Test labs keep asking us for a machine that drops phones, battery packs and other small electronics the same way every time. I'd like us to build a floor-standing drop tester that holds the specimen by suction, so nothing grips its edges. The operator chooses a face, edge or corner landing without tools, and it should hit within about 5 degrees of that. Specimens weigh up to 2 kg, and the smallest have a flat patch only 35 mm across. Drop height is 300 to 1,800 mm, measured at the suction face with the specimen hanging flat. Getting up to full height should take no more than 5 seconds. The landing surface has to be hard and flat, and light enough for one person to lift out, so 20 kg at most.

It lives indoors at 10 to 35 °C and gets rolled to another spot now and then. Please stay within 850 x 1,150 mm of floor with the door parked open or shut, 2.4 m high and 200 kg. The labs have 220 V single phase, of which we may draw 660 W, and compressed air at 0.5 MPa on an 8 mm tube. People stand right beside it and want to watch, so it needs a see-through enclosure. The door must stay shut while anything is up there, also with the power off, and also if somebody tugs at it with 300 N. Losing power or air must not start a drop.

We expect to sell about 60 a year. It's a mid-priced machine: cost matters, but repeatable drops matter more. How the pieces are made and who supplies them is up to you.

# The design

**What a 1.8 m drop demands**

The worst drop is 2 kg from 1,800 mm. Two loads follow from it: the weight during lifting, and the shock of stopping whatever falls with the specimen. I limit the lift's acceleration to 1 m/s², so the specimen loads its holder with 2 × (9.81 + 1) = 22 N.

**Fall with the specimen, let go late**

The simplest layout keeps the holder at the top and lets go there. A 1.8 m fall takes 0.61 s, so a slight twist of 60°/s at release turns the specimen by 36°. That misses the 5° target.

Instead, a guided carriage falls with the specimen. At the bottom the vacuum is broken, an absorber stops the carriage and the specimen flies on. The hanging cup is 158 mm above the impact plate when the absorber is touched and 108 mm when it is fully pressed. At 5.7 m/s the last 158 mm take 28 ms, and the same twist gives 1.7°.

**Three fixed cups instead of a joint**

One cup on a swivel would cover all attitudes. Its joint would have to hold at least 22 N × 0.066 m = 1.5 N·m during lifting and keep its angle through every stop. I fix three cups to one arm: level, 45° down and straight down. A hand valve on each branch selects the cup. The operator also turns the specimen on the cup to choose its edge or corner.

The arm is a 40 × 40 × 180 mm bar of 6061-T6. Its side pocket removes about 0.25 kg, which spares the absorber 4 J.

Each cup is 28 mm across, so it fits the 35 mm patch, and seals on 26.4 mm. At -85 kPa it pulls 547 mm² × 0.085 = 46 N. That is twice the 22 N when hanging. On the level cup, friction of 0.5 leaves 23 N against 22 N, which is no real margin. The 45° cup is worse: the load splits into 15.3 N off the cup and 15.3 N along it, and at -80 kPa 0.5 × (43.8 - 15.3) = 14 N of grip falls short. On the way up the vacuum switch stops the lift above -80 kPa, but that does not cover a full 2 kg at 45°.

**Guiding and stopping at 5.7 m/s**

The carriage falls 1,692 mm, the last 50 mm on the absorber: √(2 × 9.81 × 1.642) = 5.7 m/s. That is too fast for ordinary ball bushes. Two 20 mm hardened shafts guide dry polymer-lined bushes rated for 10 m/s. With 0.15 mm play over 80 mm length, the carriage can tilt 0.11°.

A specimen that fails to release should tear off its cup, which pulls only 46 N. I still size the absorber as if it stayed on: (3.6 + 2) kg × 9.81 × 1.69 m = 93 J. I count 97 J, to allow for hose and fittings. The absorber takes 98 J. Over 50 mm the mean force is 1.9 kN, and I design for 2.2 kN. The absorber stands 2 mm ahead of the arm's root face, by estimate within 10 mm of the empty carriage's centre of mass, so the stop puts little moment into the bushes.

The force runs through a steel striker plate, a steel post and an aluminium foot into the 8 mm deck, with a levelling castor below, its pad 22 mm to the rear. A second castor props the deck under the cups.

**A lift that lets go**

If the carriage stayed on the drive belt, a fall at 5.7 m/s would spin the motor at 28,500 rpm through the 10:1 reducer. So a separate lift slide runs on a profile rail behind the shafts and carries the carriage on a bolt.

Lifting the slide, carriage and specimen takes 6.5 kg × 10.8 = 70 N. The 400 W servo gives 1.27 × 10 × 0.9 / 0.0191 m, about 600 N, limited to 650 N at peak. The drive is far stronger than the lift needs. At 3,000 rpm the slide moves at 600 mm/s. The motor brake holds it without power.

An electromagnet would drop the carriage in a power cut. I use a 16 mm hardened bolt, pushed out by a spring and drawn in by air. It reaches 7 mm under the catch and has a 10 mm stroke, so it clears by 3 mm. It carries 61 N; friction at 0.2 is below 40 N against the cylinder's 100 N.

**Enclosure and landing surface**

The guard is 40 mm slotted aluminium profile with 5 mm acrylic in the side, front and door, and 3 mm acrylic at the rear. Acrylic outgrows aluminium by about 47 × 10⁻⁶ × 1,944 mm × 15 K = 1.4 mm over its height; the top slot leaves 3.5 mm. The framed door folds back through 270°. Its lock is closed by a spring and opened by a solenoid or key.

The impact plate is 8 mm ground steel, 17.8 kg, and lies on a 12 mm aluminium bed screwed to the deck. A single 20 mm slab would weigh about 44 kg in steel and fail the one-person limit. In marble it would weigh 15.5 kg, but a hard 2 kg specimen from full height can crack it. Notches in the plate and holes in bed and deck let fingers get under it.

**Making 60 a year**

This volume favours stock and flexible machines over casting tools. The arm, root block, bush blocks, motor bracket and the impact plate's bed are milled from 6061-T6; the arm's pocket has 4.5 mm corners for the cutter. Each holder's mount and adapter are turned from brass hexagon bar, its stem from steel. Profiles are sawn, and tapped in their core where a screw enters the end. Deck, hood, cabinet and trays are laser cut, and the folded parts are bent at an inside radius of one thickness. Only the cup needs a mould, with a shape that opens along its axis.

Impact plate, absorber, bushes, rail, drive, latch cylinder, valves, fittings, guard lock, castors and controls are bought.

**Air and leads**

The carriage carries no wires, only 6 mm tubes. One vacuum hose hangs in a free loop and enters through a drilled passage in the root block. The latch's air tube and switch lead follow the lift in a cable chain. These and the other lines then run through two trays under the deck to the cabinet.

The ejector's supply valve is open without power, and a check valve holds the vacuum if air fails. Below 0.4 MPa a pressure switch in the cabinet sends the lift home, and the vacuum switch does not stop it on the way down. Either emergency stop, or the guard lock opening, removes motor torque, closes the brake and leaves the latch bolt out.

**Assembly and service**

Castors go under the deck first, then the bed on top, drive, hood, end stop and impact plate. Column and shafts follow, and the finished carriage slides on from above. Posts, top beam, idler and belt come next, then panes, door and cabinet, with the trays last but for the cabinet's cover.

Two screws in the top beam tension the belt. A lid in the hood opens the pulley and motor bracket screws from above, and a low rear pane opens the drive from behind.

**Check against the brief**

- **Specimen of 2 kg:** held with a factor of 2 when hanging. On the level cup it is 22 N against 23 N, and a thick specimen also peels; to be tested. On the 45° cup it is missed, with 14 N of grip against 15 N. With the usual factors of 4 and 8, one cup suits only 1.2 kg hanging and 0.6 kg level. Heavier specimens need cups sealing on 52 mm (8 × 22 / 0.085 = 2,070 mm²); the buyer must say whether they have so wide a flat patch.
- **35 mm patch:** met, with a 28 mm cup.
- **Drop height:** 1,800 mm met, with 10 mm of lift travel to spare. At 300 mm the release timing is to be tested.
- **Landing chosen without tools:** met, by hand valve and by turning the specimen on its cup.
- **Within 5°:** guide play gives 0.11°; cup flex and release are to be tested. The 300 mm drop is the worst. The arm sits low on the root block to let go at 158 mm, so the free part lasts 0.077 s and a twist of 60°/s turns the specimen by 4.6°. With the arm 30 mm higher it would last about 0.1 s and miss with 6°. Whether guide play and cup flex stay within the other 0.4° is to be tested. That holds for the hanging cup only. The level cup sits 96 mm higher, so the lower edge of a 35 mm specimen still has 236 mm to fall. That takes 0.108 s and turns it by 6.5°: missed. On the 45° cup it turns by 5.0°, which leaves nothing for play and flex: missed too. Both cups must let go lower, the level one by about 80 mm; how is still to be worked out.
- **Full height in 5 s:** met, 1.694 / 0.6 + 0.6 = 3.4 s.
- **Landing surface:** ground steel of 17.8 kg against 20 kg, met.
- **Size:** met, 747 × 1,040 × 2,130 mm over the folded door, castors and buttons, against 850 × 1,150 × 2,400 mm.
- **Mass:** estimated at 163 to 183 kg against 200 kg, to be weighed. The outriggers come on top.
- **Temperature:** met for pane growth; cup grip at both ends is to be tested.
- **Supplies:** met, with a 220 V drive and an 8 mm push-in air inlet. Of the 660 W, lifting needs 70 N × 0.6 m/s = 42 W, and the 24 V circuits 41 W, before losses.
- **See-through enclosure:** clear on all four sides, met. A 2 kg specimen lands with 35 J, and it isn't shown that the acrylic stops its rebound. That must be worked out, or the panes changed to polycarbonate.
- **Door:** locked without power, met. The controller is to free it only with the lift home and the carriage down. The lock holds 2,000 N. A 300 N tug stresses the lock post to about 34 MPa, against a yield of some 170 MPa, but may bow it 8 mm; to be tested, and the post stiffened if the door gapes.
- **Power or air loss:** the carriage stays latched, met. The specimen may not: a power cut clamps the brake at up to 600 mm/s. Coming down with 2 kg, the hanging cup holds only if the stop takes at least 14 mm, the level cup only over about 0.1 m. Going up, the carriage hops and lands on its bolt. The stop must be worked out, and the lift slowed or cushioned to suit. After air loss the specimen stays only while its cup seals, to be tested. The pressure switch sends the lift home meanwhile.
- **Mid-range price:** not costed; parts and labour must be priced for 60 a year before release.

Two more margins are thin: 97 J on a 98 J absorber if the specimen stays on, so the carriage must be weighed, and a 2.2 kN shock above a castor rated at 250 kg. With an even share of the machine's weight that makes 2.44 kN against 2.45 kN, so a stronger castor or a solid foot must go there. The machine is also tall for its base. On its wheels about 200 N at 2 m may tip it, an estimate to be tested, so it must be pushed low, and safe rolling counts as missed. The castors must stand wider, on outriggers in the 100 mm of depth and width that the floor limit leaves; their reach must be worked out.

The model that follows has neither the wider cups, the lower level and 45° cups, the outriggers nor the stronger castor or solid foot yet. They hold up its release, as do the specimen's rebound against the panes and the lift's stop in a power cut, both still to be worked out.

design.py (build123d, millimetres) builds the pieces and their assembly, and ends with product, the parts list, where each made piece names the folder of its shop programs. Its other words: bodies: what moves as one, the first standing still; joins: how the copies of a body hold; joints: a tree, each at 0 in the pose drawn; stops: copies that meet at the end of a range; couples: gears, screws, belts and cables; followers: pushed along until they touch; cables: drawn only; order: each copy with the way it comes from, and how far; show: about six seconds of the product at work; carries: the load of its use; yearly: how many are made in a year; spec: the ratings, loads, sizes and flows of such a product; drives: what moves each axis; tools: tool points with their payload; unit: two parts of one bought reducer or screw. Part 1 of 4:

FILE: design.py
"""Guided drop tester with a three-cup vacuum arm. x = 0 is the arm's root face, y = 0 the plane of the cups."""

from functools import cache
from math import cos, radians, sin, tan, pi

from build123d import *


X, Y, Z = Vector(1, 0, 0), Vector(0, 1, 0), Vector(0, 0, 1)
BOTH = (-1, 1)

# Metric screws: pitch, clearance hole, counterbore
PITCH = {3: 0.5, 4: 0.7, 5: 0.8, 6: 1, 8: 1.25, 10: 1.5}
CLEAR = {3: 3.4, 4: 4.5, 5: 5.5, 6: 6.6, 8: 9, 10: 11}
SINK = {4: 8, 5: 10, 6: 11, 8: 15, 10: 18}
TAP_DRILL = {3: 2.5, 4: 3.3, 5: 4.2, 6: 5, 8: 6.8, 10: 8.5}
RUN_OUT = {3: 1, 4: 1.5, 5: 1.5, 6: 2, 8: 2.5, 10: 3}  # drilled beyond a blind thread
LEAD_IN = 0.5

# Deck and impact plate
DECK_TOP, DECK_T, DECK_R = 90, 8, 4
IMPACT_T, IMPACT_GAP, IMPACT_R = 8, 1.5, 4  # it lifts out between the rails
BED_T, BED_SINK = 12, (12, 0.4)  # fixed under the impact plate; its screws' heads lie a little below its face
BED_BOLTS = [(x, y) for x in (-390, -30) for y in (-240, 240)]
FINGER_NOTCH, FINGERS_X, FINGER_HOLE = (90, 25), (-320, -110), 50  # notches in its edge at the door, and holes in bed and deck to get under it
FLOOR = DECK_TOP + BED_T + IMPACT_T
CABLE_HOLE = 50

# Guard, of 40 x 40 profile with 8 mm slots
PROFILE, SLOT, LIP, SLOT_DEPTH = 40, 8.2, 2, 13.5
HALF = PROFILE / 2
CAVITY, CAVITY_DEPTH, SLOT_FLOOR, CORNER_VOID = 23, 7, 10, 4.5
KEY_HOLE, LEAD_HOLE, CORE_THREAD = 6, 8, 16
FRONT_X, REAR_X, GUARD_TOP = -475, 170, 2110
SIDE_Y = 330
IMPACT_Y = SIDE_Y - HALF - IMPACT_GAP
DECK_REAR = 197  # out under the rear pane, for the castors
POST_L = GUARD_TOP - DECK_TOP
SIDE_RAIL_L, FRONT_RAIL_L, REAR_RAIL_L = REAR_X - FRONT_X - PROFILE, 2 * SIDE_Y - PROFILE, SIDE_Y - PROFILE
MID_X = (FRONT_X + REAR_X) / 2
SIDE_RAIL_Z, SILL_Z, TOP_RAIL_Z = FLOOR + HALF, DECK_TOP + HALF, GUARD_TOP - HALF
PANE_T, PANE_GRIP, PANE_TOP_GRIP, PANE_CORNER = 5, 12, 10, 16  # the panes that stand in slots
PANE_Z = SIDE_RAIL_Z + HALF - SLOT_DEPTH
PANE_TOP = TOP_RAIL_Z - HALF + PANE_TOP_GRIP
SIDE_PANE = (SIDE_RAIL_L + 2 * PANE_GRIP, PANE_TOP - PANE_Z)
KEEPER_X, KEEPER_W, KEEPER_T, KEEPER_UP, KEEPER_DOWN, KEEPER_RISE, KEEPER_R = -182, 18, 3, 15, 18, 11, 2
SIDE_KEEPERS_Z = (SIDE_RAIL_Z + HALF + KEEPER_RISE, TOP_RAIL_Z - HALF - KEEPER_RISE)
SIDE_PANE_HOLES = [(KEEPER_X - MID_X, z - PANE_Z) for z in SIDE_KEEPERS_Z]
FRONT_PANE_Z = SILL_Z + HALF - SLOT_DEPTH
FRONT_PANE = (FRONT_RAIL_L + 2 * PANE_GRIP, PANE_TOP - FRONT_PANE_Z)
FRONT_KEEPERS_Z = (SILL_Z + HALF + KEEPER_RISE, SIDE_KEEPERS_Z[1])
FRONT_PANE_HOLES = [(0, z - FRONT_PANE_Z) for z in FRONT_KEEPERS_Z]
GASKET_L, FRONT_GASKET_L = (TOP_RAIL_Z - z - PROFILE for z in (SIDE_RAIL_Z, SILL_Z))  # a gasket wedges each long edge in its slot
GASKET_SQUEEZE = 0.4
REAR_T, SERVICE_Z, REAR_PANE_Z, PANE_EDGE = 3, DECK_TOP + 2, 267, 2  # the rear panes are screwed on; the low one opens the room under the hood
PANE_HOLE = {4: 5.5, 5: 7}  # acrylic grows more than the frame
WASHER = {4: (4.3, 12, 1), 5: (5.3, 15, 1.2)}  # ISO 7093, wherever a screw or nut bears on a pane
REAR_PANE, SERVICE_PANE = ((2 * SIDE_Y + PROFILE, high) for high in (GUARD_TOP - REAR_PANE_Z, REAR_PANE_Z - PANE_EDGE - SERVICE_Z))
REAR_PANE_HOLES = [(y, z) for y in (-SIDE_Y, 0, SIDE_Y) for z in (60, 915, 1770)]
SERVICE_PANE_HOLES = [(y, SERVICE_PANE[1] / 2) for y in (-SIDE_Y, 0, SIDE_Y)]
RUN_Y, CLIP_REACH, RUN_CLIPS, LEAD_CLIPS = -210, 18, (1165, 1060, 740, 350), (1700, 1300, 600)  # hose and leads up the rear pane

# Door: a frame of the guard's profile round a pane, on three flag hinges, folded right back; from the hinge pins u runs along it and v inward
DOOR_U, DOOR_W, DOOR_H, DOOR_GAP, DOOR_SWING = 6, 640, GUARD_TOP - FLOOR, 3, 270
LEAF_T, LEAF_H, KNUCKLE, HINGE_PIN, HINGE_PITCH, HINGES_Z = 4, 40, 6, 8, 22, (260, 1110, 1960)
HINGE_X, HINGE_Y = FRONT_X - HALF - LEAF_T, -SIDE_Y - HALF - DOOR_GAP - PROFILE - LEAF_T
LEAF_BOLTS = [(LEAF_H + s * HINGE_PITCH) / 2 for s in BOTH]
DOOR_V, DOOR_MID, DOOR_RAIL_L = LEAF_T + HALF, DOOR_U + DOOR_W / 2, DOOR_W - 2 * PROFILE
HINGE_STILE, LOCK_STILE = DOOR_U + HALF, DOOR_U + DOOR_W - HALF
DOOR_PANE = (DOOR_RAIL_L + 2 * PANE_GRIP, SIDE_PANE[1])
PULL, PULL_T, PULL_Z, PULL_L, PULL_BOLT, PULL_HOLES = (50, 15), 3, 860, 200, 10, (30, 170)  # an angle that overhangs the pane
LOCK_Z, LOCK, LOCK_BOLTS, LOCK_LEAD = FLOOR + DOOR_H / 2, (-180, 20), (-45, -165), -130  # guard lock on the rear post, at half the door's height; about its slot
TONGUE_U, LOCK_TONGUE, LOCK_SLOT = REAR_X - HINGE_X, (4, 16, 28), (7, 20, 30)  # thickness, height and depth
STATION_Z, STATION_H, STATION_BOLT, STATION_STOP, STATION_BUTTONS = 790, 200, 88, 55, (15, -20, -55)  # stop, and reset, start and suction, under the lock
CASE_FLOOR, STATION_SEAT = 3, (16, 25)  # under the screws of lock and station; the buttons' shanks
DOOR_LEADS_Z = (STATION_Z, LOCK_Z + LOCK_LEAD)  # their leads pass through the post, in bushes
MAGNET, MAGNET_U = (20, LEAF_T), 560  # holds the door open
BUMPERS = [(HINGE_X + LOCK_STILE - 12, z) for z in (SIDE_RAIL_Z + 12, TOP_RAIL_Z - 12)]  # the shut door lies on them

# Arm
ARM_L, ARM, ARM_CHAMFER, ARM_Z = 180, 40, 18, 304  # low on the root block, to let go late
POCKET_X, POCKET_H, POCKET_DEPTH, POCKET_R = (-117, -30), 30, 35, 4.5
DIMPLE_X, DIMPLE_D = -37, 6
LEVEL_SEAT, DOWN_SEAT = 10, 33  # from the top, from the tip
SEAT_THREAD = 12
ARM_BOLT, ARM_THREAD, DOWEL, DOWEL_L, DOWEL_DEPTH = 11, 18, 5, 16, 9
ARM_BOLTS = [(y * ARM_BOLT, z * ARM_BOLT) for y in BOTH for z in BOTH]
ARM_DOWELS = [(y * ARM_BOLT, 0) for y in BOTH]
SEATS = [  # place on the arm, outward direction
    (Vector(-ARM_L, 0, ARM / 2 - LEVEL_SEAT), -X),
    (Vector(-ARM_L + ARM_CHAMFER / 2, 0, (ARM_CHAMFER - ARM) / 2), (-X - Z).normalized()),
    (Vector(-ARM_L + DOWN_SEAT, 0, -ARM / 2), -Z),
]

# Holders and cups
HEX, HEX_L, HEX_EDGE = 12, 11, 0.8
WASHER_T, NUT_T, MOUNT_AT = 0.8, 4, 6.5
SLEEVE_D, SLEEVE_L, SLEEVE_BORE, SLEEVE_PORT = 15, 19, 10, 23
SPINDLE, SPINDLE_LEAD, STUD_L, HOLDER_THREAD, HOLDER_DRILL, AIRWAY = 9.9, 0.6, 27.5, 9, 10.5, 3
RELIEF = {6: (4.6, 1.5), 8: (6.2, 1.9)}  # diameter and width behind a thread
SEAL_AT, SEAL_GROOVE, AIR_GROOVE = (3, 16), (8.4, 1.4), (8.4, 5)
GASKET_T, ADAPTER_HEX, ADAPTER_HEX_L = 0.5, 9, 3
ADAPTER_TAIL, ADAPTER_BORE, SHANK, SHANK_L, BARB, BARB_L = 7.5, 2.5, 6, 8, 8, 2.5
AIRWAY_DEPTH = HEX_L + SLEEVE_L / 2 + 2  # past the cross hole
CUP_D, CUP_H, CUP_NECK, CUP_NECK_L, CUP_LIP = 28, 15, 13, 9, 0.8
CUP_BORE, CUP_DISH = 5.8, 3.5
RING_D, RING_BORE, RING_L, RING_AT, RING_EDGE = 15, 12.6, 3.7, 2, 0.3
STEM_AT = MOUNT_AT + HEX_L
ADAPTER_AT = STEM_AT + SLEEVE_L + HEX_L + GASKET_T
CUP_AT = ADAPTER_AT + ADAPTER_HEX_L
HOLDER_L = CUP_AT + CUP_H
LEVEL_SWING, CORNER_SWING = radians(12), radians(35)
PORT_WAYS = [Vector(0, -cos(LEVEL_SWING), -sin(LEVEL_SWING)), (Z - X).normalized() * cos(CORNER_SWING) + Y * sin(CORNER_SWING), Y]

# Push-in fittings for 6 x 4 tube
TUBE, TUBE_BORE, PORT_DEPTH, PORT_FACE = 6, 4, 15, 4
VALVE_L, VALVE_BODY, VALVE_Z, VALVE_PORT, PLUG = 54, (23, 18), (-9, 14.5), 15, 9
KNOB_SET = (-48, -48, -90)  # degrees from open
CROSS_X, CROSS_L, CROSS_D, CROSS_LUG, LUG_H = -81.5, 42, 14, 7.5, 15
FITTING_L, FITTING_THREAD = 18, 5

# Carriage
ROOT_W, ROOT_H, ROOT_Z, ROOT_BOLT = 200, 108, 330, (58, 32.5)
ROOT_T, ROOT_SINK, ARM_SINK = 16, 10.5, 6.5
ROOT_BOLTS = [(y * ROOT_BOLT[0], z * ROOT_BOLT[1]) for y in BOTH for z in BOTH]
ROOT_TOP, ROOT_BOTTOM = ROOT_Z + ROOT_H / 2, ROOT_Z - ROOT_H / 2
HOSE_Y, HOSE_DROP, PORT_THREAD, PORT_DRILL = -86, 14, 7, 17
STRIKER_PROUD, STRIKER_T, NOTCH_D = 20, 10, 10
STRIKER_BOLTS, STRIKER_SINK, STRIKER_THREAD = (-80, -25, 25, 80), 5.5, 13.5
SHAFT, SHAFT_X, SHAFT_Y, SHAFT_THREAD = 20, 48, 100, 20
SHAFT_LEAD = (0.5, 1.5)  # a side, and along
BUSH_D, BUSH_L, BUSH_PLAY, CLIP_GROOVE = 32, 80, 0.15, (33.7, 1.3)  # plain bush with the outside of an LM20L, DIN 472
BLOCK_X, BLOCK_Y, BLOCK_H, BLOCK_THREAD = (ROOT_T - SHAFT_X, 20), (-50, 20), 90, 17  # about the shaft
BLOCK_FLANGE, BLOCK_DOWEL = 24, 16  # two dowels set each bush parallel and at the shafts' pitch
BLOCK_DOWELS = [(y * ROOT_BOLT[0], z * BLOCK_DOWEL) for y in BOTH for z in BOTH]
CATCH, CATCH_BOLT, CATCH_SINK, CATCH_THREAD = (18, 44, 24), 14, 6, 10
RAMP, RAMP_ANGLE = 8, 30  # pushes the bolt back if the lift comes down with it out
RAMP_H = RAMP / tan(radians(RAMP_ANGLE))
CATCH_Z = ROOT_TOP - CATCH[2] / 2

# Absorber, post and foot
ABSORBER_X = (ROOT_T - STRIKER_PROUD) / 2
ABSORBER_D, ABSORBER_PITCH, ABSORBER_TOP, ABSORBER_NUT, ABSORBER_NUT_T = 25, 1.5, 252, 32, 10  # M25 x 1.5
ABSORBER_L, ABSORBER_STROKE = 120, 50
FOOT, FOOT_TOP, FOOT_BOLT = (52, 132), 122, 54
FOOT_T, FOOT_SEAT = FOOT_TOP - DECK_TOP, 14
STOP_POST_D, STOP_POST_TOP = 40, 196
STOP_POST_L = STOP_POST_TOP - FOOT_TOP + FOOT_SEAT
STOP_POST_SPIGOT, STOP_POST_BORE, STOP_POST_DEPTH, STOP_POST_THREAD = 39.95, 23.4, 68, 50

# Lift
TEST_HEIGHT, SHOW_HEIGHT = 1800, 1500  # of the down cup above the impact plate
REST_HEIGHT = ARM_Z - ARM / 2 - HOLDER_L - FLOOR
RAIL, RAIL_Z, RAIL_L, RAIL_PITCH, RAIL_END, RAIL_SINK = 15, 270, 1780, 60, 20, 5.3  # HGR15
RAIL_HOLES = [RAIL_END + k * RAIL_PITCH for k in range(int((RAIL_L - 2 * RAIL_END) / RAIL_PITCH) + 1)]
NUT_BAR = (4, 16)
COLUMN_FACE = REAR_X - HALF
RUNNER_H, RUNNER_Z, RUNNER_BOLT, RUNNER_THREAD = 28, 306, 13, 5  # HGH15CA
LIFT_T, LIFT_SINK, LIFT_Y, LIFT_HEAD, LIFT_Z = 12, 4.5, (-80, 61), 22, (275, 337, 376)
LIFT_X = COLUMN_FACE - RUNNER_H - LIFT_T
RUNNER_BOLTS = [(y * RUNNER_BOLT, RUNNER_Z + z * RUNNER_BOLT) for y in BOTH for z in BOTH]
BOLT_D, BOLT_L, BOLT_NOSE, BOLT_PLAY, LATCH_STROKE, LATCH_BITE = 16, 30, 1.2, 0.06, 10, 7  # the bush is sized after pressing
BOLT_HOLE, BOLT_SINK, BOLT_FLOOR = 7, 11, 15.8  # the bolt floats on its shoulder screw, 0.5 to each side and 0.2 along
SHOULDER, SHOULDER_HEAD, SHOULDER_THREAD = (6, 16), (10, 4.5), 9.5  # ISO 7379, M5
LATCH_GAP, ROD_D, ROD_THREAD = 2, 10, 11  # the bolt passes this far under the resting catch; the cylinder's rod
LATCH_Z, BOLT_X = ROOT_TOP - CATCH[2] - LATCH_GAP - BOLT_D / 2, ROOT_T + CATCH[0] - LATCH_BITE
ROD_END = LIFT_X - BOLT_X - BOLT_L
TEST_LIFT, SHOW_LIFT = (height - REST_HEIGHT + LATCH_GAP for height in (TEST_HEIGHT, SHOW_HEIGHT))
CYLINDER_L, LATCH_BOLT = 40, 12.75  # compact cylinder, 20 bore
LATCH_BOLTS = [(y * LATCH_BOLT, z * LATCH_BOLT) for y in BOTH for z in BOTH]
GUIDE, GUIDE_L, GUIDE_BORE, GUIDE_BUSH, GUIDE_SINK = 40, 32, 20, 20, 22
GUIDE_X = LIFT_X - CYLINDER_L - GUIDE_L
TEETH, BELT_PITCH, BELT_W, BELT_T, BELT_Y = 24, 5, 15, 1.7, 42  # HTD 5M
PULLEY_R, PULLEY_W, PULLEY_FLANGE, PULLEY_HUB = 18.5, 20, 44, 28
PULLEY_X, DRIVE_Z, IDLER_Z = LIFT_X - BELT_T - PULLEY_R, 150, 2067
CLAMP, CLAMP_Z, CLAMP_BOLT = (8, 32, 60), 306, (12, 20)
CLAMP_BOLTS = [(y * CLAMP_BOLT[0], z * CLAMP_BOLT[1]) for y in BOTH for z in BOTH]
GEAR_RATIO, PILOT, REDUCER_PCD, REDUCER_L, MOTOR_L, MOTOR_FLANGE = 10, 40, 52, 80, 145, 60
REDUCER_BOLTS = [(x * REDUCER_PCD / 2 * cos(pi / 4), z * REDUCER_PCD / 2 * sin(pi / 4)) for x in BOTH for z in BOTH]
BRACKET_W, BRACKET_H, BRACKET_T, BRACKET_Y, BRACKET_SINK, BRACKET_BOLT, BRACKET_THREAD = 72, 80, 12, 62, 5.5, 29, 12
REDUCER_Y = BRACKET_Y + BRACKET_T
BRACKET_BOLTS = [(PULLEY_X + s * BRACKET_BOLT, BRACKET_Y + BRACKET_T / 2) for s in BOTH]
SOLE_X, SOLE_W, PLATE_T, SOLE_SEAT, SOLE_BOLT_X = (28, 148), 240, 20, 12, 130
SOLE_TOP, PLATE_R = DECK_TOP + PLATE_T, 5
BEAM_X, BEAM_SEAT, BEAM_SINK, TENSION_SINK = (18, 74), 6, 8.5, 6.5
BEAM_WING, TIE_SINK = 76, 10.5  # the beam lies on both rear rails and ties them to the column
TIE_BOLTS = [(REAR_X, s * y) for s in BOTH for y in (36, 62)]
SHAFT_Z = SOLE_TOP - SOLE_SEAT
SHAFT_L = GUARD_TOP + BEAM_SEAT - SHAFT_Z
BUFFER_X, BUFFER_STUD = LIFT_X + LIFT_T / 2, 10
BUFFERS = [(27, 20), (BUFFER_X, 30)]  # place and height, over the catch and over the lift
FALL_TRAVEL, LIFT_TRAVEL = GUARD_TOP - BUFFERS[0][1] - ROOT_TOP, GUARD_TOP - BUFFERS[1][1] - LIFT_Z[2]
FORK_W, FORK_POCKET, FORK_GAP, FORK_CHEEK, FORK_Z, FORK_BRIDGE, FORK_BOLT = 60, 52, 22.2, 6, (-11, 35), 11, 9  # about the axle
AXLE_D, AXLE_HEAD, AXLE_GROOVE, AXLE_END = 9.98, (14, 2), (8, 1.05), 3
FORK_L = FORK_GAP + 2 * FORK_CHEEK
SENSOR_T, SENSOR_LEG, SENSOR_REACH, SENSOR_H, SENSOR_OUT, SENSOR_HOLE = 3, 38, 36, 24, 22, 12.5
SENSOR_X, SENSOR_Y = COLUMN_FACE - 6, -HALF - SENSOR_OUT
SENSORS_Z = (285, 900, 2036)  # home, release, top; each slides in the column's slot
SENSOR_BOLT = REAR_X - SENSOR_X
RUN_HOLES = [(y - CLIP_REACH, z - REAR_PANE_Z) for y, heights in ((RUN_Y, RUN_CLIPS), (SENSOR_Y, LEAD_CLIPS)) for z in heights]

# Cable chain for the lift's tube and lead: 10 x 16 inside, radius 28, standing in a trough
TROUGH, TROUGH_T, TROUGH_Y, TROUGH_TOP, TROUGH_FOOT, TROUGH_BOLT = (20, 80), 2, -110, 2105, (25, 40), 15
CHAIN, CHAIN_R, CHAIN_END, CHAIN_LUG, CHAIN_BOLT = (22.5, 15), 28, 26, (3, 28), (22, 7)
CHAIN_ROOM = COLUMN_FACE - TROUGH_T - LIFT_X - LIFT_T
CHAIN_X = LIFT_X + LIFT_T + CHAIN_ROOM / 2
MOVING_END, FIXED_END = (TROUGH_Y + CHAIN_R, 322), (TROUGH_Y - CHAIN_R, 1174)
MOVING_BOLTS, FIXED_BOLTS = ([(y + CHAIN_BOLT[0], z + s * CHAIN_BOLT[1]) for s in BOTH] for y, z in (MOVING_END, FIXED_END))
CHAIN_HOLE, CHAIN_GROMMET = (CHAIN_X, FIXED_END[0] + 2), 16  # in the hood

# Hood over the drive
SHEET = 1.5
HOOD_X, HOOD_Y, HOOD_TOP, HOOD_BOLT = 25, 308, 265, (298, 251)
HOOD_D, HOOD_H = REAR_X + HALF - 1 - HOOD_X, HOOD_TOP - DECK_TOP
HOOD_SHAFT_HOLE, HOOD_BELT_SLOT, HOOD_COLUMN, HOOD_NOTCH = 24, (50, 22), (-52, 22), (26, 36)
HOOD_COLUMN_X = COLUMN_FACE - 2 - HOOD_X
HATCH_X, HATCH_Y, HATCH_BAY = (65, 172), (BELT_Y + HOOD_BELT_SLOT[1] / 2, 280), (52, 78)  # over pulley, bracket screws and motor
LID_X, LID_Y, LID_TAB = (61, 188), (HATCH_Y[0], 296), (46, 84)
LID_BOLTS = [(180, 62), (180, 287), (70, 287)]
HOOD_NUTS = [*LID_BOLTS, (COLUMN_FACE + TROUGH_BOLT, TROUGH_Y)]
CHEEK_T, CHEEK_FLANGE, CHEEK_FOOT, CHEEK_BOLT = 2, 18, (100, 26), (35, 17)
CHEEK_W, CHEEK_H = HOOD_D - SHEET, HOOD_H - 2 * SHEET - 1
CHEEK_X = HOOD_X + SHEET + CHEEK_W / 2
PROP_HEX, PROP_THREAD, PROP_STUD = 13, 12, 10  # the post that carries the lift's lower buffer
PROP_L, HOME_BUFFER = HOOD_TOP - SHEET - SOLE_TOP, LIFT_Z[0] - HOOD_TOP

# Control cabinet and air unit
CABINET_X, CABINET_W, CABINET_Y = -132, 306, 430
CABINET_D, CABINET_H, CABINET_FLOOR_T, COVER_FLANGE = 175, 1000, 4, 26
FLOOR_HOLE, COVER_GAP = CABLE_HOLE + 12, 1
CABINET_BOLTS = [(x * 140, y) for x in BOTH for y in (40, 150)]
COVER_BOLTS, COVER_BOLT_Y = (100, 500, 900), CABINET_D - 15
CLINCH_HOLE, STANDOFF_HOLE, STANDOFF_H = 5.4, 7.1, 10
AIR_X, AIR_Y, AIR_Z, AIR_PITCH = -146, 405, 517, 50
AIR_BOLTS = [(AIR_X + s * 26 - CABINET_X, 556 - DECK_TOP) for s in BOTH]
PANEL, PANEL_T, PANEL_Z = (270, 560), 2, 690
PANEL_Y = CABINET_Y + STANDOFF_H + PANEL_T
PANEL_BOLTS = [(x * 122, z) for x in BOTH for z in (-210, 268)]
DINS_Z, DIN_L, DIN_BOLT = (200, 40), 260, 115  # top-hat rails, 35 x 7.5
DEVICES = {  # on the top-hat rails: rail, place, width, height, depth
    "Breaker": (0, 108, 36, 82, 70), "Power supply": (0, 65, 40, 90, 100), "Safety relay": (0, 17, 45, 90, 100),
    "Controller": (0, -62, 100, 90, 80), "Terminals": (1, 0, 224, 46, 44),
}
UNITS = {  # screwed to the mounting plate: place, width, height, depth
    "Servo drive": ((90, -130), 46, 150, 110), "Ejector": ((-20, -130), 30, 110, 72), "Latch valve": ((-90, -130), 18, 90, 48),
    "Pressure switch": ((35, -130), 20, 60, 48),
}
UNIT_TAB, SOCKET, TOP_SOCKETS, EARTH = 13, 8, (0.7, 0.3), (35, -250)
UNIT_BOLTS = [(x, z + s * (h / 2 + UNIT_TAB)) for (x, z), w, h, d in UNITS.values() for s in BOTH]
SHELL_EARTH, COVER_EARTH, DECK_EARTH = (40, 330), (110, 700), (-152, 430)  # two studs and a screw, each on masked bare metal
SCREEN_Z, SCREEN, SCREEN_CUT, SCREEN_CLAMP = 890, (200, 146), (192, 138), 65  # 7 inch panel and its cut-out
BUTTON_HOLE, BUTTONS = 22.5, [(-80, 760), (0, 760)]  # stop, start
MAINS, MAINS_CUT, MAINS_BOLT, INLET, INLET_HOLE = (90, 250), (28, 48), 20, (90, 130), 16.5
LATCH_TUBE_HOLE, TUBE_GROMMET = (112, 185), 11
CABLE_HOLES = [(155, 170), (-150, 385), (-190, 480), (-115, 480)]  # under the hood, before the cabinet, in it
BUNDLE_PITCH, LAYERS_Z = 10, (66, 57, 48)  # leads and tubes lie four abreast in three layers
LINES = {  # under the deck: layer, place in it, diameter
    "top": (0, 0, 3.5), "release": (0, 1, 3.5), "home": (0, 2, 3.5), "reed": (0, 3, 4),
    "latch": (1, 0, 6), "vacuum": (1, 1, 6), "lock": (1, 2, 5), "station": (1, 3, 5),
    "earth": (2, 0, 3), "motor": (2, 1, 8), "encoder": (2, 3, 6),
}
BUNDLE = {name: ((place - 1.5) * BUNDLE_PITCH, (layer - 1) * BUNDLE_PITCH) for name, (layer, place, d) in LINES.items()}
TRAY_T, TRAY_H, TRAY_FLANGE, TRAY_BOLT = 1, 40, 16, 9  # two trays under the deck
LONG_TRAY, CROSS_TRAY = (140, 374), (70, 270)  # width and length
LONG_TRAY_AT = (-152, CABLE_HOLES[0][1] - CROSS_TRAY[0] / 2)
CROSS_TRAY_AT = (LONG_TRAY_AT[0] + LONG_TRAY[0] / 2, CABLE_HOLES[0][1])
TRAY_MOUTH = CROSS_TRAY[0] + TRAY_FLANGE + 1
LONG_TRAY_HOLES, CROSS_TRAY_HOLES = ([(s * (w / 2 + TRAY_BOLT), y) for s in BOTH for y in (first, length - 25)]
                                     for (w, length), first in ((LONG_TRAY, TRAY_MOUTH + 25), (CROSS_TRAY, 25)))
FRONT_CASTOR, REAR_CASTOR, ANVIL_CASTOR = (-458, 286), (160, 286), -200  # as far out as the post screws let them; one under the three cups
CASTORS = [(x, s * y) for x, y in (FRONT_CASTOR, REAR_CASTOR) for s in BOTH] + [(ABSORBER_X, 0), (ANVIL_CASTOR, 0), (CABINET_X, 570)]
CASTOR_PLATE, CASTOR_T, CASTOR_BOLT = 73, 5, 29  # size 60 levelling castor, holes 58 x 58
CASTOR_HOLES = [(u * CASTOR_BOLT, v * CASTOR_BOLT) for u in BOTH for v in BOTH]
TONGUE = (CABINET_W + 20, CABINET_Y + CABINET_D + 5)


# ---------------------------------------------------------------- features

LOW = (Align.CENTER, Align.CENTER, Align.MIN)
CUT = Mode.SUBTRACT


def span(size):
    return -size / 2, size / 2


def block(xs, ys, zs, mode=Mode.ADD):
    with Locations((min(xs), min(ys), min(zs))):
        Box(abs(xs[1] - xs[0]), abs(ys[1] - ys[0]), abs(zs[1] - zs[0]), align=Align.MIN, mode=mode)


def rod(start, way, d, length, mode=Mode.ADD):
    with Locations(Plane(start, z_dir=way)):
        Cylinder(d / 2, length, align=LOW, mode=mode)


def holes(mouths, way, d, depth):
    with Locations(*[Plane(p, z_dir=way) for p in mouths]):
        Cylinder(d / 2, depth, align=LOW, mode=CUT)


def tapped(mouths, way, m, depth):
    holes(mouths, way, m, depth)
    holes(mouths, way, TAP_DRILL[m], depth + RUN_OUT[m])


def drill_point(centre, way, d):
    with Locations(Plane(centre, z_dir=way)):
        Cone(d / 2, 0, 0.3 * d, align=LOW, mode=CUT)


def counterbored(mouths, way, m, depth, sink):
    holes(mouths, way, CLEAR[m], depth)
    holes(mouths, way, SINK[m], sink)


def reamed(mouths, way, d, depth):
    holes(mouths, way, d, depth)
    holes(mouths, way, d - 0.2, depth + 1)


def seats(mouths, way, d, depth):
    """Bores with a lead-in."""
    holes(mouths, way, d, depth)
    with Locations(*[Plane(p, z_dir=way) for p in mouths]):
        Cone(d / 2 + LEAD_IN, d / 2, LEAD_IN, align=LOW, mode=CUT)


def turned(profile, mode=Mode.ADD):
    """Revolves (diameter, z) corners about Z."""
    with BuildSketch(Plane.XZ, mode=Mode.PRIVATE) as half:
        with BuildLine():
            Polyline([(d / 2, z) for d, z in profile], close=True)
        make_face()
    revolve(half.sketch.faces(), Axis.Z, mode=mode)


def prism(plane, corners, length, mode=Mode.ADD, radius=0):
    with BuildSketch(plane, mode=Mode.PRIVATE) as outline:
        with BuildLine():
            Polyline(corners, close=True)
        make_face()
        if radius:
            fillet(outline.vertices(), radius)
    extrude(outline.sketch, length, dir=plane.z_dir, mode=mode)


def rectangle(us, vs):
    return [(us[0], vs[0]), (us[1], vs[0]), (us[1], vs[1]), (us[0], vs[1])]


def hexagon(flats, z, length, mode=Mode.ADD):
    r = flats / 2 / cos(pi / 6)
    prism(Plane.XY.offset(z), [(r * cos(k * pi / 3), r * sin(k * pi / 3)) for k in range(6)], length, mode)


def hexagon_blank(flats, z, length, edge):
    """The turned outline of a hexagon with its corners chamfered."""
    return [(flats, z), (flats + 4 * edge, z + 1.5 * edge), (flats + 4 * edge, z + length - 1.5 * edge), (flats, z + length)]


def folded(plane, middle, thickness, length):
    """Sheet along a middle line, bent at an inner radius of one thickness."""
    with BuildSketch(plane, mode=Mode.PRIVATE) as section:
        with BuildLine():
            FilletPolyline(middle, radius=1.5 * thickness)
        trace(line_width=thickness)
    extrude(section.sketch, length, dir=plane.z_dir)


def port(mouth, way):
    """The bore of a push-in port; mouth is the face of its collar, way points outward."""
    rod(mouth, -way, TUBE + 2, 8, CUT)
    rod(mouth, -way, TUBE, PORT_DEPTH, CUT)


# ---------------------------------------------------------------- arm and holders

def make_arm():
    with BuildPart() as arm:
        with BuildSketch(Plane.XZ):
            with BuildLine():
                Polyline((0, ARM / 2), (-ARM_L, ARM / 2), (-ARM_L, ARM_CHAMFER - ARM / 2), (ARM_CHAMFER - ARM_L, -ARM / 2), (0, -ARM / 2), close=True)
            make_face()
        extrude(amount=ARM / 2, both=True)
        with BuildSketch(Plane.XZ.offset(ARM / 2)):
            with Locations((sum(POCKET_X) / 2, 0)):
                RectangleRounded(POCKET_X[1] - POCKET_X[0], POCKET_H, POCKET_R)
        extrude(amount=-POCKET_DEPTH, mode=CUT)
        drill_point((DIMPLE_X, POCKET_DEPTH - ARM / 2, 0), Y, DIMPLE_D)
        for mouth, outward in SEATS:
            tapped([mouth], -outward, 8, SEAT_THREAD)
        tapped([(0, y, z) for y, z in ARM_BOLTS], -X, 6, ARM_THREAD)
        reamed([(0, y, z) for y, z in ARM_DOWELS], -X, DOWEL, DOWEL_DEPTH)
        holes([(CROSS_X + CROSS_LUG, s * CROSS_LUG, ARM / 2) for s in BOTH], -Z, 3, (ARM - POCKET_H) / 2)
    return arm.part


def tail(m, length):
    """A threaded end below z = 0, with its relief."""
    d, w = RELIEF[m]
    tip = 0.7 * PITCH[m]
    return [(m - 2 * tip, -length), (m, tip - length), (m, -w), (d, -w), (d, 0)]


def groove(d, size, middle):
    return [(d, middle - size[1] / 2), (size[0], middle - size[1] / 2), (size[0], middle + size[1] / 2), (d, middle + size[1] / 2)]


@cache
def make_holder_mount():
    """A long nut on the stem's stud; it keeps the sleeve on."""
    with BuildPart() as mount:
        turned([(8, 0), *hexagon_blank(HEX - 0.4, 0, HEX_L, HEX_EDGE), (8, HEX_L)])
        hexagon(HEX, 0, HEX_L, Mode.INTERSECT)
    return mount.part


@cache
def make_holder_stem():
    end = SLEEVE_L + HEX_L
    with BuildPart() as stem:
        turned([(0, -STUD_L), *tail(8, STUD_L), (SPINDLE - SPINDLE_LEAD, 0), (SPINDLE, SPINDLE_LEAD), *groove(SPINDLE, SEAL_GROOVE, SEAL_AT[0]),
                *groove(SPINDLE, AIR_GROOVE, SLEEVE_L / 2), *groove(SPINDLE, SEAL_GROOVE, SEAL_AT[1]), (SPINDLE, SLEEVE_L),
                *hexagon_blank(HEX - 0.4, SLEEVE_L, HEX_L, HEX_EDGE), (0, end)])
        hexagon(HEX, -STUD_L, STUD_L + end, Mode.INTERSECT)
        holes([(0, 0, end)], -Z, 6, HOLDER_THREAD)
        holes([(0, 0, end)], -Z, TAP_DRILL[6], HOLDER_DRILL)
        holes([(0, 0, end)], -Z, AIRWAY, AIRWAY_DEPTH)
        holes([(0, -SPINDLE / 2, SLEEVE_L / 2)], Y, AIRWAY, SPINDLE)
    return stem.part


@cache
def make_cup_adapter():
    barb = ADAPTER_HEX_L + SHANK_L
    with BuildPart() as adapter:
        turned([(ADAPTER_BORE, -ADAPTER_TAIL), *tail(6, ADAPTER_TAIL), (2 * ADAPTER_HEX, 0), (2 * ADAPTER_HEX, ADAPTER_HEX_L), (SHANK, ADAPTER_HEX_L),
                (SHANK, barb), (BARB, barb), (BARB, barb + 1), (SHANK - 1, barb + BARB_L), (ADAPTER_BORE, barb + BARB_L)])
        hexagon(ADAPTER_HEX, -ADAPTER_TAIL, ADAPTER_TAIL + barb + BARB_L, Mode.INTERSECT)
    return adapter.part


@cache
def make_cup():
    shoulder, rim = (CUP_NECK / 2, CUP_NECK_L), (CUP_D / 2, CUP_H - CUP_LIP)
    with BuildPart() as cup:
        with BuildSketch(Plane.XZ):
            with BuildLine():
                Polyline(rim, (CUP_D / 2, CUP_H), (CUP_D / 2 - CUP_LIP, CUP_H), (BARB / 2, CUP_H - CUP_DISH), (BARB / 2, SHANK_L), (CUP_BORE / 2, SHANK_L),
                         (CUP_BORE / 2, 0), (CUP_NECK / 2 - 1, 0), (CUP_NECK / 2, 1), shoulder)
                RadiusArc(shoulder, rim, -CUP_D)
            make_face()
        revolve(axis=Axis.Z)
    return cup.part


@cache
def make_lock_ring():
    with BuildPart() as ring:
        Cylinder(RING_D / 2, RING_L, align=LOW)
        Hole(RING_BORE / 2)
        chamfer(ring.edges().group_by(Axis.Z)[-1], RING_EDGE)
    return ring.part


@cache
def make_sleeve():
    with BuildPart() as sleeve:
        Cylinder(SLEEVE_D / 2, SLEEVE_L - 0.1)
        rod((0, 0, 0), X, 13.5, SLEEVE_PORT - PORT_FACE)
        chamfer(sleeve.edges().filter_by(GeomType.CIRCLE), 0.6)
        Hole(SLEEVE_BORE / 2)
        port(X * SLEEVE_PORT, X)
        rod((0, 0, 0), X, TUBE_BORE, SLEEVE_PORT, CUT)
    return sleeve.part


@cache
def make_collar():
    with BuildPart() as collar:
        turned([(TUBE, -8), (TUBE + 2, -8), (TUBE + 2, -2.8), (13.6, -2.8), (13.6, -0.8), (12, 0), (TUBE, 0)])
    return collar.part


@cache
def make_port_ring():
    with BuildPart() as ring:
        turned([(TUBE + 2, -PORT_FACE), (12.2, -PORT_FACE), (12.2, -3), (TUBE + 2, -3)])
    return ring.part


@cache
def make_valve_body():
    (length, width), (bottom, top) = VALVE_BODY, VALVE_Z
    barrel = VALVE_L / 2 - PORT_FACE
    with BuildPart() as body:
        block(span(length), span(width), VALVE_Z)
        for s in BOTH:
            block(span(length - 3.4), (s, s * width), (4.5, top - 1.7), CUT)
        rod((0, 0, bottom), Z, 14, top - bottom)
        block(span(1), span(width - 2), (4.5, top))  # rib in each window
        rod((-barrel, 0, 0), X, VALVE_PORT, 2 * barrel)
        ends = body.edges().filter_by(GeomType.CIRCLE).group_by(Axis.X)
        fillet(ends[0] + ends[-1], 1.2)
        for s in BOTH:
            block((s * 9.5, s * length / 2), (-1, 5), (top, top + 3))  # the knob's stops
            block(span(10), (s * (width / 2 - 0.5), s * width), (-2, 2), CUT)
            port(X * s * VALVE_L / 2, X * s)
        holes([(s * 8, -width / 2, -5) for s in BOTH], Y, 4.2, width)
        rod((0, 0, bottom), Z, 13, 1.5, CUT)
        holes([(s * 8, 0, bottom) for s in BOTH], Z, 2.2, 3)
        rod((-barrel, 0, 0), X, TUBE_BORE, 2 * barrel, CUT)
        rod((0, 0, -6), Z, PLUG, top + 6, CUT)
        rod((0, 0, 8), Z, PLUG + 2, 2, CUT)
    return body.part


@cache
def make_valve_knob():
    top, plug = VALVE_Z[1] + 0.05, PLUG - 0.05
    with BuildPart() as knob:
        turned([(0, -5.95), (plug, -5.95), (plug, 8.05), (plug + 2, 8.05), (plug + 2, 9.95), (plug, 9.95), (plug, top),
                (17, top), (16.4, top + 7), (14.4, top + 8), (0, top + 8)])
        prism(Plane.YZ.offset(-8.8), [(-2.4, top), (2.4, top), (1.6, top + 16), (-1.6, top + 16)], 17.6)
        fillet(knob.edges().filter_by(Axis.Y).group_by(Axis.Z)[-1], 2)
        block(span(3), span(18.2), (top, top + 7.5))  # stop ribs
        for s in BOTH:
            block((s * 8, s * 9), span(1.2), (top + 8.5, top + 16), CUT)  # flutes in the blade's ends
        rod((-PLUG, 0, 0), X, TUBE_BORE, 2 * PLUG, CUT)
    return knob.part


def make_cross():
    with BuildPart() as cross:
        rod((0, 0, -CROSS_D / 2), Z, 12, CROSS_D + 1)
        fillet(cross.edges().sort_by(Axis.Z)[-1], 2)
        for way in (X, Y, -X, -Y):
            rod((0, 0, 0), way, 11, 8)
            rod(way * 7.5, way, CROSS_D, CROSS_L / 2 - PORT_FACE - 7.5)
        for s in BOTH:
            rod((CROSS_LUG, s * CROSS_LUG, -CROSS_D / 2), Z, 6.4, LUG_H)
        holes([(CROSS_LUG, s * CROSS_LUG, -CROSS_D / 2) for s in BOTH], Z, 3.2, LUG_H)
        for way in (X, Y, -X, -Y):
            port(way * CROSS_L / 2, way)
        rod(X * -8, X, TUBE_BORE, 16, CUT)
        rod(Y * -8, Y, TUBE_BORE, 16, CUT)
    return cross.part


@cache
def make_fitting():
    with BuildPart() as fitting:
        hexagon(12, 0, FITTING_L - PORT_FACE)
        rod((0, 0, 0), -Z, 6, FITTING_THREAD)
        port(Z * FITTING_L, Z)
        Hole(AIRWAY / 2)
    return fitting.part


def make_tube(start, through, end):
    """A 6 x 4 tube between two push-in ports, about the arm's root."""
    root = Z * ARM_Z
    (a, out), (b, back) = [(p.position - root, p.z_axis.direction) for p in (start, end)]
    with BuildPart() as tube:
        with BuildLine() as path:
            Line(a - out * PORT_DEPTH, a)
            Spline(a, *[Vector(p) - root for p in through], b, tangents=(out, -back), tangent_scalars=(1, 1))
            Line(b, b - back * PORT_DEPTH)
        with BuildSketch(Plane(a - out * PORT_DEPTH, z_dir=out)):
            Circle(TUBE / 2)
            Circle(TUBE_BORE / 2, mode=CUT)
        sweep(path=path.wire())
    return tube.part


# ---------------------------------------------------------------- carriage

def make_root_block():
    arm_z, catch_z, top = ARM_Z - ROOT_Z, CATCH_Z - ROOT_Z, ROOT_H / 2
    with BuildPart() as root:
        block((0, ROOT_T), span(ROOT_W), span(ROOT_H))
        counterbored([(0, y, z) for y, z in ROOT_BOLTS], X, 10, ROOT_T, ROOT_SINK)
        seats([(0, y, z) for y, z in ROOT_BOLTS], X, SINK[10], ROOT_SINK)
        counterbored([(ROOT_T, y, arm_z + z) for y, z in ARM_BOLTS], -X, 6, ROOT_T, ARM_SINK)
        reamed([(0, y, arm_z + z) for y, z in ARM_DOWELS], X, DOWEL, DOWEL_DEPTH)
        reamed([(ROOT_T, y, z) for y, z in BLOCK_DOWELS], -X, DOWEL, DOWEL_DEPTH)
        tapped([(ROOT_T, s * CATCH_BOLT, catch_z) for s in BOTH], -X, 5, CATCH_THREAD)
        tapped([(ROOT_T / 2, y, -top) for y in STRIKER_BOLTS], Z, 5, STRIKER_THREAD)
        for mouth, way in (((ROOT_T / 2, HOSE_Y, top), -Z), ((ROOT_T / 2, -ROOT_W / 2, top - HOSE_DROP), Y)):
            holes([mouth], way, 6, PORT_THREAD)
            holes([mouth], way, TAP_DRILL[6], PORT_DRILL)
            drill_point(Vector(mouth) + way * PORT_DRILL, way, TAP_DRILL[6])
    return root.part


def make_striker_plate():
    with BuildPart() as striker:
        block((-STRIKER_PROUD, ROOT_T), span(ROOT_W), (-STRIKER_T, 0))
        counterbored([(ROOT_T / 2, y, -STRIKER_T) for y in STRIKER_BOLTS], Z, 5, STRIKER_T, STRIKER_SINK)
        with Locations(Plane((-STRIKER_PROUD, 0, 0), z_dir=-Z)):
            Cone(NOTCH_D / 2, 0, NOTCH_D / 2, align=LOW, mode=CUT)
    return striker.part


@cache
def make_bush_block():
    with BuildPart() as body:
        block(BLOCK_X, BLOCK_Y, span(BLOCK_H))
        block((BLOCK_X[0] + BLOCK_FLANGE, BLOCK_X[1]), (BLOCK_Y[0], -BLOCK_Y[1]), span(BLOCK_H), CUT)
        for s in BOTH:
            seats([Z * s * BLOCK_H / 2], -Z * s, BUSH_D, BLOCK_H / 2)
            rod(Z * s * BUSH_L / 2, Z * s, *CLIP_GROOVE, CUT)
        tapped([(BLOCK_X[0], ROOT_BOLT[0] - SHAFT_Y, s * ROOT_BOLT[1]) for s in BOTH], X, 10, BLOCK_THREAD)
        reamed([(BLOCK_X[0], ROOT_BOLT[0] - SHAFT_Y, s * BLOCK_DOWEL) for s in BOTH], X, DOWEL, DOWEL_DEPTH)
    return body.part


def make_catch():
    with BuildPart() as catch:
        block((0, CATCH[0]), span(CATCH[1]), span(CATCH[2]))
        back, top = CATCH[0], CATCH[2] / 2
        prism(Plane.XZ.offset(-CATCH[1] / 2), [(back, top), (back - RAMP, top), (back, top - RAMP_H)], CATCH[1], CUT)
        counterbored([(CATCH[0], s * CATCH_BOLT, 0) for s in BOTH], -X, 5, CATCH[0], CATCH_SINK)
    return catch.part


# ---------------------------------------------------------------- end stop

def make_foot():
    with BuildPart() as foot:
        Box(*FOOT, FOOT_T, align=LOW)
        seats([Z * FOOT_T], -Z, STOP_POST_D, FOOT_SEAT)
        counterbored([(0, 0, 0)], Z, 8, FOOT_T, BEAM_SINK)
        holes([(0, s * FOOT_BOLT, 0) for s in BOTH], Z, CLEAR[10], FOOT_T)
    return foot.part


def make_stop_post():
    top, floor = STOP_POST_L, STOP_POST_L - STOP_POST_DEPTH
    with BuildPart() as post:
        turned([(8, 0), (STOP_POST_SPIGOT - 2, 0), (STOP_POST_SPIGOT, 1), (STOP_POST_SPIGOT, top - 1), (STOP_POST_SPIGOT - 2, top), (ABSORBER_D + 1, top),
                (ABSORBER_D, top - 0.5), (ABSORBER_D, top - STOP_POST_THREAD), (STOP_POST_BORE, top - STOP_POST_THREAD), (STOP_POST_BORE, floor), (8, floor)])
    return post.part


def make_absorber():
    with BuildPart() as body:
        turned([(0, -ABSORBER_L), (ABSORBER_D - 3, -ABSORBER_L), (ABSORBER_D - 3, 20 - ABSORBER_L), (ABSORBER_D, 21.5 - ABSORBER_L), (ABSORBER_D, -1.5), (ABSORBER_D - 3, 0),
                (8, 0), (8, -8), (16, -8), (16, -80), (0, -80)])
    return body.part


def make_absorber_rod():
    cap = ROOT_BOTTOM - STRIKER_T - ABSORBER_TOP
    with BuildPart() as plunger:
        turned([(0, -80), (15.95, -80), (15.95, -8 - ABSORBER_STROKE), (7.95, -8 - ABSORBER_STROKE), (7.95, 0), (21, 0), (21, cap - 1), (19, cap), (0, cap)])
    return plunger.part


# ---------------------------------------------------------------- guides and lift

def make_sole():
    with BuildPart() as sole:
        prism(Plane.XY, rectangle(SOLE_X, span(SOLE_W)), PLATE_T, radius=PLATE_R)
        seats([(SHAFT_X, s * SHAFT_Y, PLATE_T) for s in BOTH], -Z, SHAFT, SOLE_SEAT)
        holes([(x, s * SHAFT_Y, 0) for x in (SHAFT_X, SOLE_BOLT_X) for s in BOTH], Z, CLEAR[8], PLATE_T)
        tapped([(x, y, PLATE_T) for x, y in [*BRACKET_BOLTS, (BUFFER_X, 0)]], -Z, 6, BRACKET_THREAD)
    return sole.part


def make_buffer_post():
    with BuildPart() as post:
        turned([(0, -PROP_STUD), *tail(6, PROP_STUD), *hexagon_blank(PROP_HEX - 0.4, 0, PROP_L, HEX_EDGE), (0, PROP_L)])
        hexagon(PROP_HEX, -PROP_STUD, PROP_STUD + PROP_L, Mode.INTERSECT)
        tapped([(0, 0, PROP_L)], -Z, 6, PROP_THREAD)
    return post.part


def beam_outline():
    near = [(BEAM_X[0], -SOLE_W / 2), (BEAM_X[1], -SOLE_W / 2), (REAR_X + HALF, -BEAM_WING)]
    return near + [(x, -y) for x, y in reversed(near)]


def make_top_beam():
    with BuildPart() as beam:
        prism(Plane.XY, beam_outline(), PLATE_T, radius=PLATE_R)
        seats([(SHAFT_X, s * SHAFT_Y, 0) for s in BOTH], Z, SHAFT, BEAM_SEAT)
        counterbored([(SHAFT_X, s * SHAFT_Y, PLATE_T) for s in BOTH] + [(REAR_X, 0, PLATE_T)], -Z, 8, PLATE_T, BEAM_SINK)
        counterbored([(PULLEY_X + s * FORK_BOLT, BELT_Y, PLATE_T) for s in BOTH], -Z, 6, PLATE_T, TENSION_SINK)
        counterbored([(x, y, PLATE_T) for x, y in TIE_BOLTS], -Z, 5, PLATE_T, TIE_SINK)
        holes([(x, 0, 0) for x, high in BUFFERS], Z, 6, PLATE_T)
    return beam.part


@cache
def make_guide_shaft():
    tip, lead = SHAFT - 2 * SHAFT_LEAD[0], SHAFT_LEAD[1]
    with BuildPart() as shaft:
        turned([(0, 0), (tip, 0), (SHAFT, lead), (SHAFT, SHAFT_L - lead), (tip, SHAFT_L), (0, SHAFT_L)])
        tapped([(0, 0, 0)], Z, 8, SHAFT_THREAD)
        tapped([(0, 0, SHAFT_L)], -Z, 8, SHAFT_THREAD)
    return shaft.part


def make_motor_bracket():
    """Screwed down from above, so that the drive comes out through the service opening as one."""
    with BuildPart() as bracket:
        block(span(BRACKET_W), (-BRACKET_T, 0), span(BRACKET_H))
        seats([(0, 0, 0)], -Y, PILOT, BRACKET_T)
        counterbored([(x, -BRACKET_T, z) for x, z in REDUCER_BOLTS], Y, 5, BRACKET_T, BRACKET_SINK)
        holes([(s * BRACKET_BOLT, -BRACKET_T / 2, -BRACKET_H / 2) for s in BOTH], Z, CLEAR[6], BRACKET_H)
    return bracket.part


def make_idler_fork():
    """Closed at its ends too, against a hand that reaches over the guard."""
    with BuildPart() as fork:
        block(span(FORK_W), span(FORK_L), FORK_Z)
        prism(Plane.XY.offset(FORK_Z[0]), rectangle(span(FORK_POCKET), span(FORK_GAP)), FORK_Z[1] - FORK_BRIDGE - FORK_Z[0], CUT, POCKET_R)
        holes([(0, -FORK_L / 2, 0)], Y, 10, FORK_L)
        holes([(s * FORK_BOLT, 0, FORK_Z[1]) for s in BOTH], -Z, 6, FORK_BRIDGE)
    return fork.part


def make_idler_axle():
    clip = FORK_L + 0.1
    end = clip + AXLE_GROOVE[1] + AXLE_END
    with BuildPart() as axle:
        turned([(0, -AXLE_HEAD[1]), (AXLE_HEAD[0], -AXLE_HEAD[1]), (AXLE_HEAD[0], 0), (AXLE_D, 0), *groove(AXLE_D, AXLE_GROOVE, clip + AXLE_GROOVE[1] / 2),
                (AXLE_D, end - 1), (AXLE_D - 2, end), (0, end)])
    return axle.part


def lift_outline():
    (y0, y1), (z0, z1, z2) = LIFT_Y, LIFT_Z
    return [(y0, z0), (y1, z0), (y1, z1), (LIFT_HEAD, z1), (LIFT_HEAD, z2), (-LIFT_HEAD, z2), (-LIFT_HEAD, z1), (y0, z1)]

def make_lift_plate():
    with BuildPart() as plate:
        prism(Plane.YZ, [(y, z - RUNNER_Z) for y, z in lift_outline()], LIFT_T, radius=PLATE_R)
        counterbored([(0, y, z - RUNNER_Z) for y, z in RUNNER_BOLTS], X, 4, LIFT_T, LIFT_SINK)
        holes([(0, y, LATCH_Z + z - RUNNER_Z) for y, z in LATCH_BOLTS], X, 5, LIFT_T)
        holes([(0, BELT_Y + y, CLAMP_Z + z - RUNNER_Z) for y, z in CLAMP_BOLTS] + [(0, y, z - RUNNER_Z) for y, z in MOVING_BOLTS], X, 4, LIFT_T)
    return plate.part


def make_latch_guide():
    with BuildPart() as guide:
        block((0, GUIDE_L), span(GUIDE), span(GUIDE))
        seats([(0, 0, 0)], X, GUIDE_BORE, GUIDE_BUSH)
        holes([(0, 0, 0)], X, BOLT_D + 1, GUIDE_L)
        counterbored([(0, y, z) for y, z in LATCH_BOLTS], X, 5, GUIDE_L, GUIDE_SINK)
    return guide.part


def make_latch_bolt():
    with BuildPart() as bolt:
        turned([(0, 0), (BOLT_D - 1, 0), (BOLT_D, 0.5), (BOLT_D, BOLT_L - BOLT_NOSE), (BOLT_D - 2 * BOLT_NOSE, BOLT_L), (0, BOLT_L)])
        holes([Z * BOLT_L], -Z, BOLT_HOLE, BOLT_L)
        holes([Z * BOLT_L], -Z, BOLT_SINK, BOLT_L - BOLT_FLOOR)
    return bolt.part


def make_chain_trough():
    """Its back lies on x = 0, its foot on z = 0."""
    (deep, wide), t, high = TROUGH, TROUGH_T, TROUGH_TOP - HOOD_TOP
    w = (wide - t) / 2
    with BuildPart() as trough:
        folded(Plane.XY.offset(3 * t), [(-deep, -w), (-t / 2, -w), (-t / 2, w), (-deep, w)], t, high - 3 * t)
        folded(Plane.XZ.offset(-TROUGH_FOOT[1] / 2), [(-t / 2, 4 * t), (-t / 2, t / 2), (TROUGH_FOOT[0], t / 2)], t, TROUGH_FOOT[1])
        holes([(TROUGH_BOLT, 0, 0)], Z, CLEAR[4], t)
        holes([(0, 0, TOP_RAIL_Z - HOOD_TOP)], -X, CLEAR[5], t)
        holes([(0, y - TROUGH_Y, z - HOOD_TOP) for y, z in FIXED_BOLTS], -X, CLINCH_HOLE, t)
    return trough.part


@cache
def make_chain_end():
    across = [CHAIN_ROOM / 2 + x for x in span(CHAIN[0])]
    with BuildPart() as end:
        block(across, span(CHAIN[1]), span(CHAIN_END))
        block((0, CHAIN_LUG[0]), (0, CHAIN_LUG[1]), span(CHAIN_END))
        block([CHAIN_ROOM / 2 + x for x in span(16)], span(10), span(CHAIN_END), CUT)
        holes([(0, CHAIN_BOLT[0], s * CHAIN_BOLT[1]) for s in BOTH], X, CLEAR[4], CHAIN_LUG[0])
    return end.part


def make_nut_bar():
    with BuildPart() as bar:
        block((0, NUT_BAR[0]), span(NUT_BAR[1]), (0, RAIL_L))
        holes([(0, 0, z) for z in RAIL_HOLES], X, 4, NUT_BAR[0])
    return bar.part


@cache
def make_sensor_bracket():
    t = SENSOR_T
    with BuildPart() as bracket:
        folded(Plane.XY.offset(-SENSOR_H / 2), [(SENSOR_LEG, -t / 2), (t / 2, -t / 2), (t / 2, -SENSOR_REACH)], t, SENSOR_H)
        holes([(SENSOR_BOLT, 0, 0)], -Y, CLEAR[5], t)
        holes([(0, -SENSOR_OUT, 0)], X, SENSOR_HOLE, t)
    return bracket.part


def make_rail():
    with BuildPart() as rail:
        prism(Plane.XY, [(0, -7.5), (0, 7.5), (-4.5, 7.5), (-6.5, 5.5), (-9.5, 5.5), (-11.5, 7.5), (-RAIL, 7.5), (-RAIL, -7.5), (-11.5, -7.5), (-9.5, -5.5), (-6.5, -5.5), (-4.5, -7.5)], RAIL_L)
        holes([(-RAIL, 0, z) for z in RAIL_HOLES], X, CLEAR[4], RAIL)
        holes([(-RAIL, 0, z) for z in RAIL_HOLES], X, 7.5, RAIL_SINK)
    return rail.part


def make_runner():
    with BuildPart() as runner:
        block((-RUNNER_H, -4.3), span(34), span(40))
        block((0.5 - RUNNER_H, -4.3), span(33), span(61))
        side = [(0, 7.53), (-4.5, 7.53), (-6.5, 5.53), (-9.5, 5.53), (-11.5, 7.53), (-RAIL - 0.03, 7.53)]
        prism(Plane.XY.offset(-31), side + [(x, -y) for x, y in reversed(side)], 62, CUT)
        holes([(-RUNNER_H, y, z - RUNNER_Z) for y, z in RUNNER_BOLTS], X, 4, RUNNER_THREAD)
    return runner.part


def make_cylinder():
    with BuildPart() as body:
        prism(Plane.XY, rectangle(span(36), span(36)), CYLINDER_L, radius=3)
        holes([(x, y, 0) for x, y in LATCH_BOLTS], Z, CLEAR[5], CYLINDER_L)
        rod((0, 0, 30 - LATCH_STROKE - 6), Z, 20, LATCH_STROKE + 6, CUT)
        rod((0, 0, 30), Z, ROD_D, 10, CUT)
        rod((-18, 0, 30), -X, 10, 14)  # push-in port
        for y, z in ((-4, 2), (4, 12)):
            block((-21, -18), [y + v for v in span(5)], (z, z + 12))  # reed switches: bolt in, bolt out
    return body.part


def make_cylinder_rod():
    with BuildPart() as piston:
        turned([(0, 24), (19.95, 24), (19.95, 30), (ROD_D - 0.05, 30), (ROD_D - 0.05, ROD_END), (0, ROD_END)])
        holes([Z * ROD_END], -Z, 5, ROD_THREAD)
        for s in BOTH:
            block((s * 4, s * ROD_D), span(ROD_D), (ROD_END - 6, ROD_END), CUT)  # spanner flats
    return piston.part


def make_belt():
    with BuildPart() as belt:
        with BuildSketch(Plane.XZ):
            with Locations((0, (IDLER_Z - DRIVE_Z) / 2)):
                SlotCenterToCenter(IDLER_Z - DRIVE_Z, 2 * (PULLEY_R + BELT_T), rotation=90)
                SlotCenterToCenter(IDLER_Z - DRIVE_Z, 2 * PULLEY_R, rotation=90, mode=CUT)
        extrude(amount=BELT_W / 2, both=True)
    return belt.part


def make_belt_clamp():
    with BuildPart() as clamp:
        block((-CLAMP[0], 0), span(CLAMP[1]), span(CLAMP[2]))
        block((-BELT_T, 0), span(BELT_W + 1), span(CLAMP[2]), CUT)
        holes([(0, y, z) for y, z in CLAMP_BOLTS], -X, CLEAR[4], CLAMP[0])
    return clamp.part


def toothed_rim():
    rod(Z * -PULLEY_W / 2, Z, 2 * PULLEY_R, PULLEY_W)
    with PolarLocations(PULLEY_R - 0.6, TEETH):
        Cylinder(1.6, PULLEY_W, mode=CUT)
    for s in BOTH:
        rod(Z * s * PULLEY_W / 2, -Z * s, PULLEY_FLANGE, 1.5)


def make_drive_pulley():
    with BuildPart() as pulley:
        toothed_rim()
        rod(Z * PULLEY_W / 2, Z, PULLEY_HUB, 8)
        Hole(7)
        block((0, 9.3), span(5), span(60), CUT)
        rod((0, 0, PULLEY_W / 2 + 4), X, 4, PULLEY_HUB / 2, CUT)
    return pulley.part


def make_idler():
    with BuildPart() as idler:
        toothed_rim()
        Hole(11)
        for s in BOTH:
            rod(Z * s * PULLEY_W / 2, -Z * s, 25.99, 8, CUT)
    return idler.part


def make_reducer():
    with BuildPart() as case:
        prism(Plane.XY.offset(REDUCER_L - 28), rectangle(span(MOTOR_FLANGE), span(MOTOR_FLANGE)), 28, radius=4)
        rod((0, 0, 0), Z, MOTOR_FLANGE, REDUCER_L)
        rod((0, 0, 0), -Z, PILOT - 0.02, 3)
        turned([(0, -3), (17, -3), (17, 20), (44, 20), (44, 46), (24, 46), (24, REDUCER_L - 3), (50, REDUCER_L - 3), (50, REDUCER_L), (0, REDUCER_L)], CUT)
        holes([(x, y, 0) for x, y in REDUCER_BOLTS], Z, 5, 12)
        holes([(x, y, REDUCER_L) for x, y in MOTOR_BOLTS], -Z, 4, 12)
    return case.part
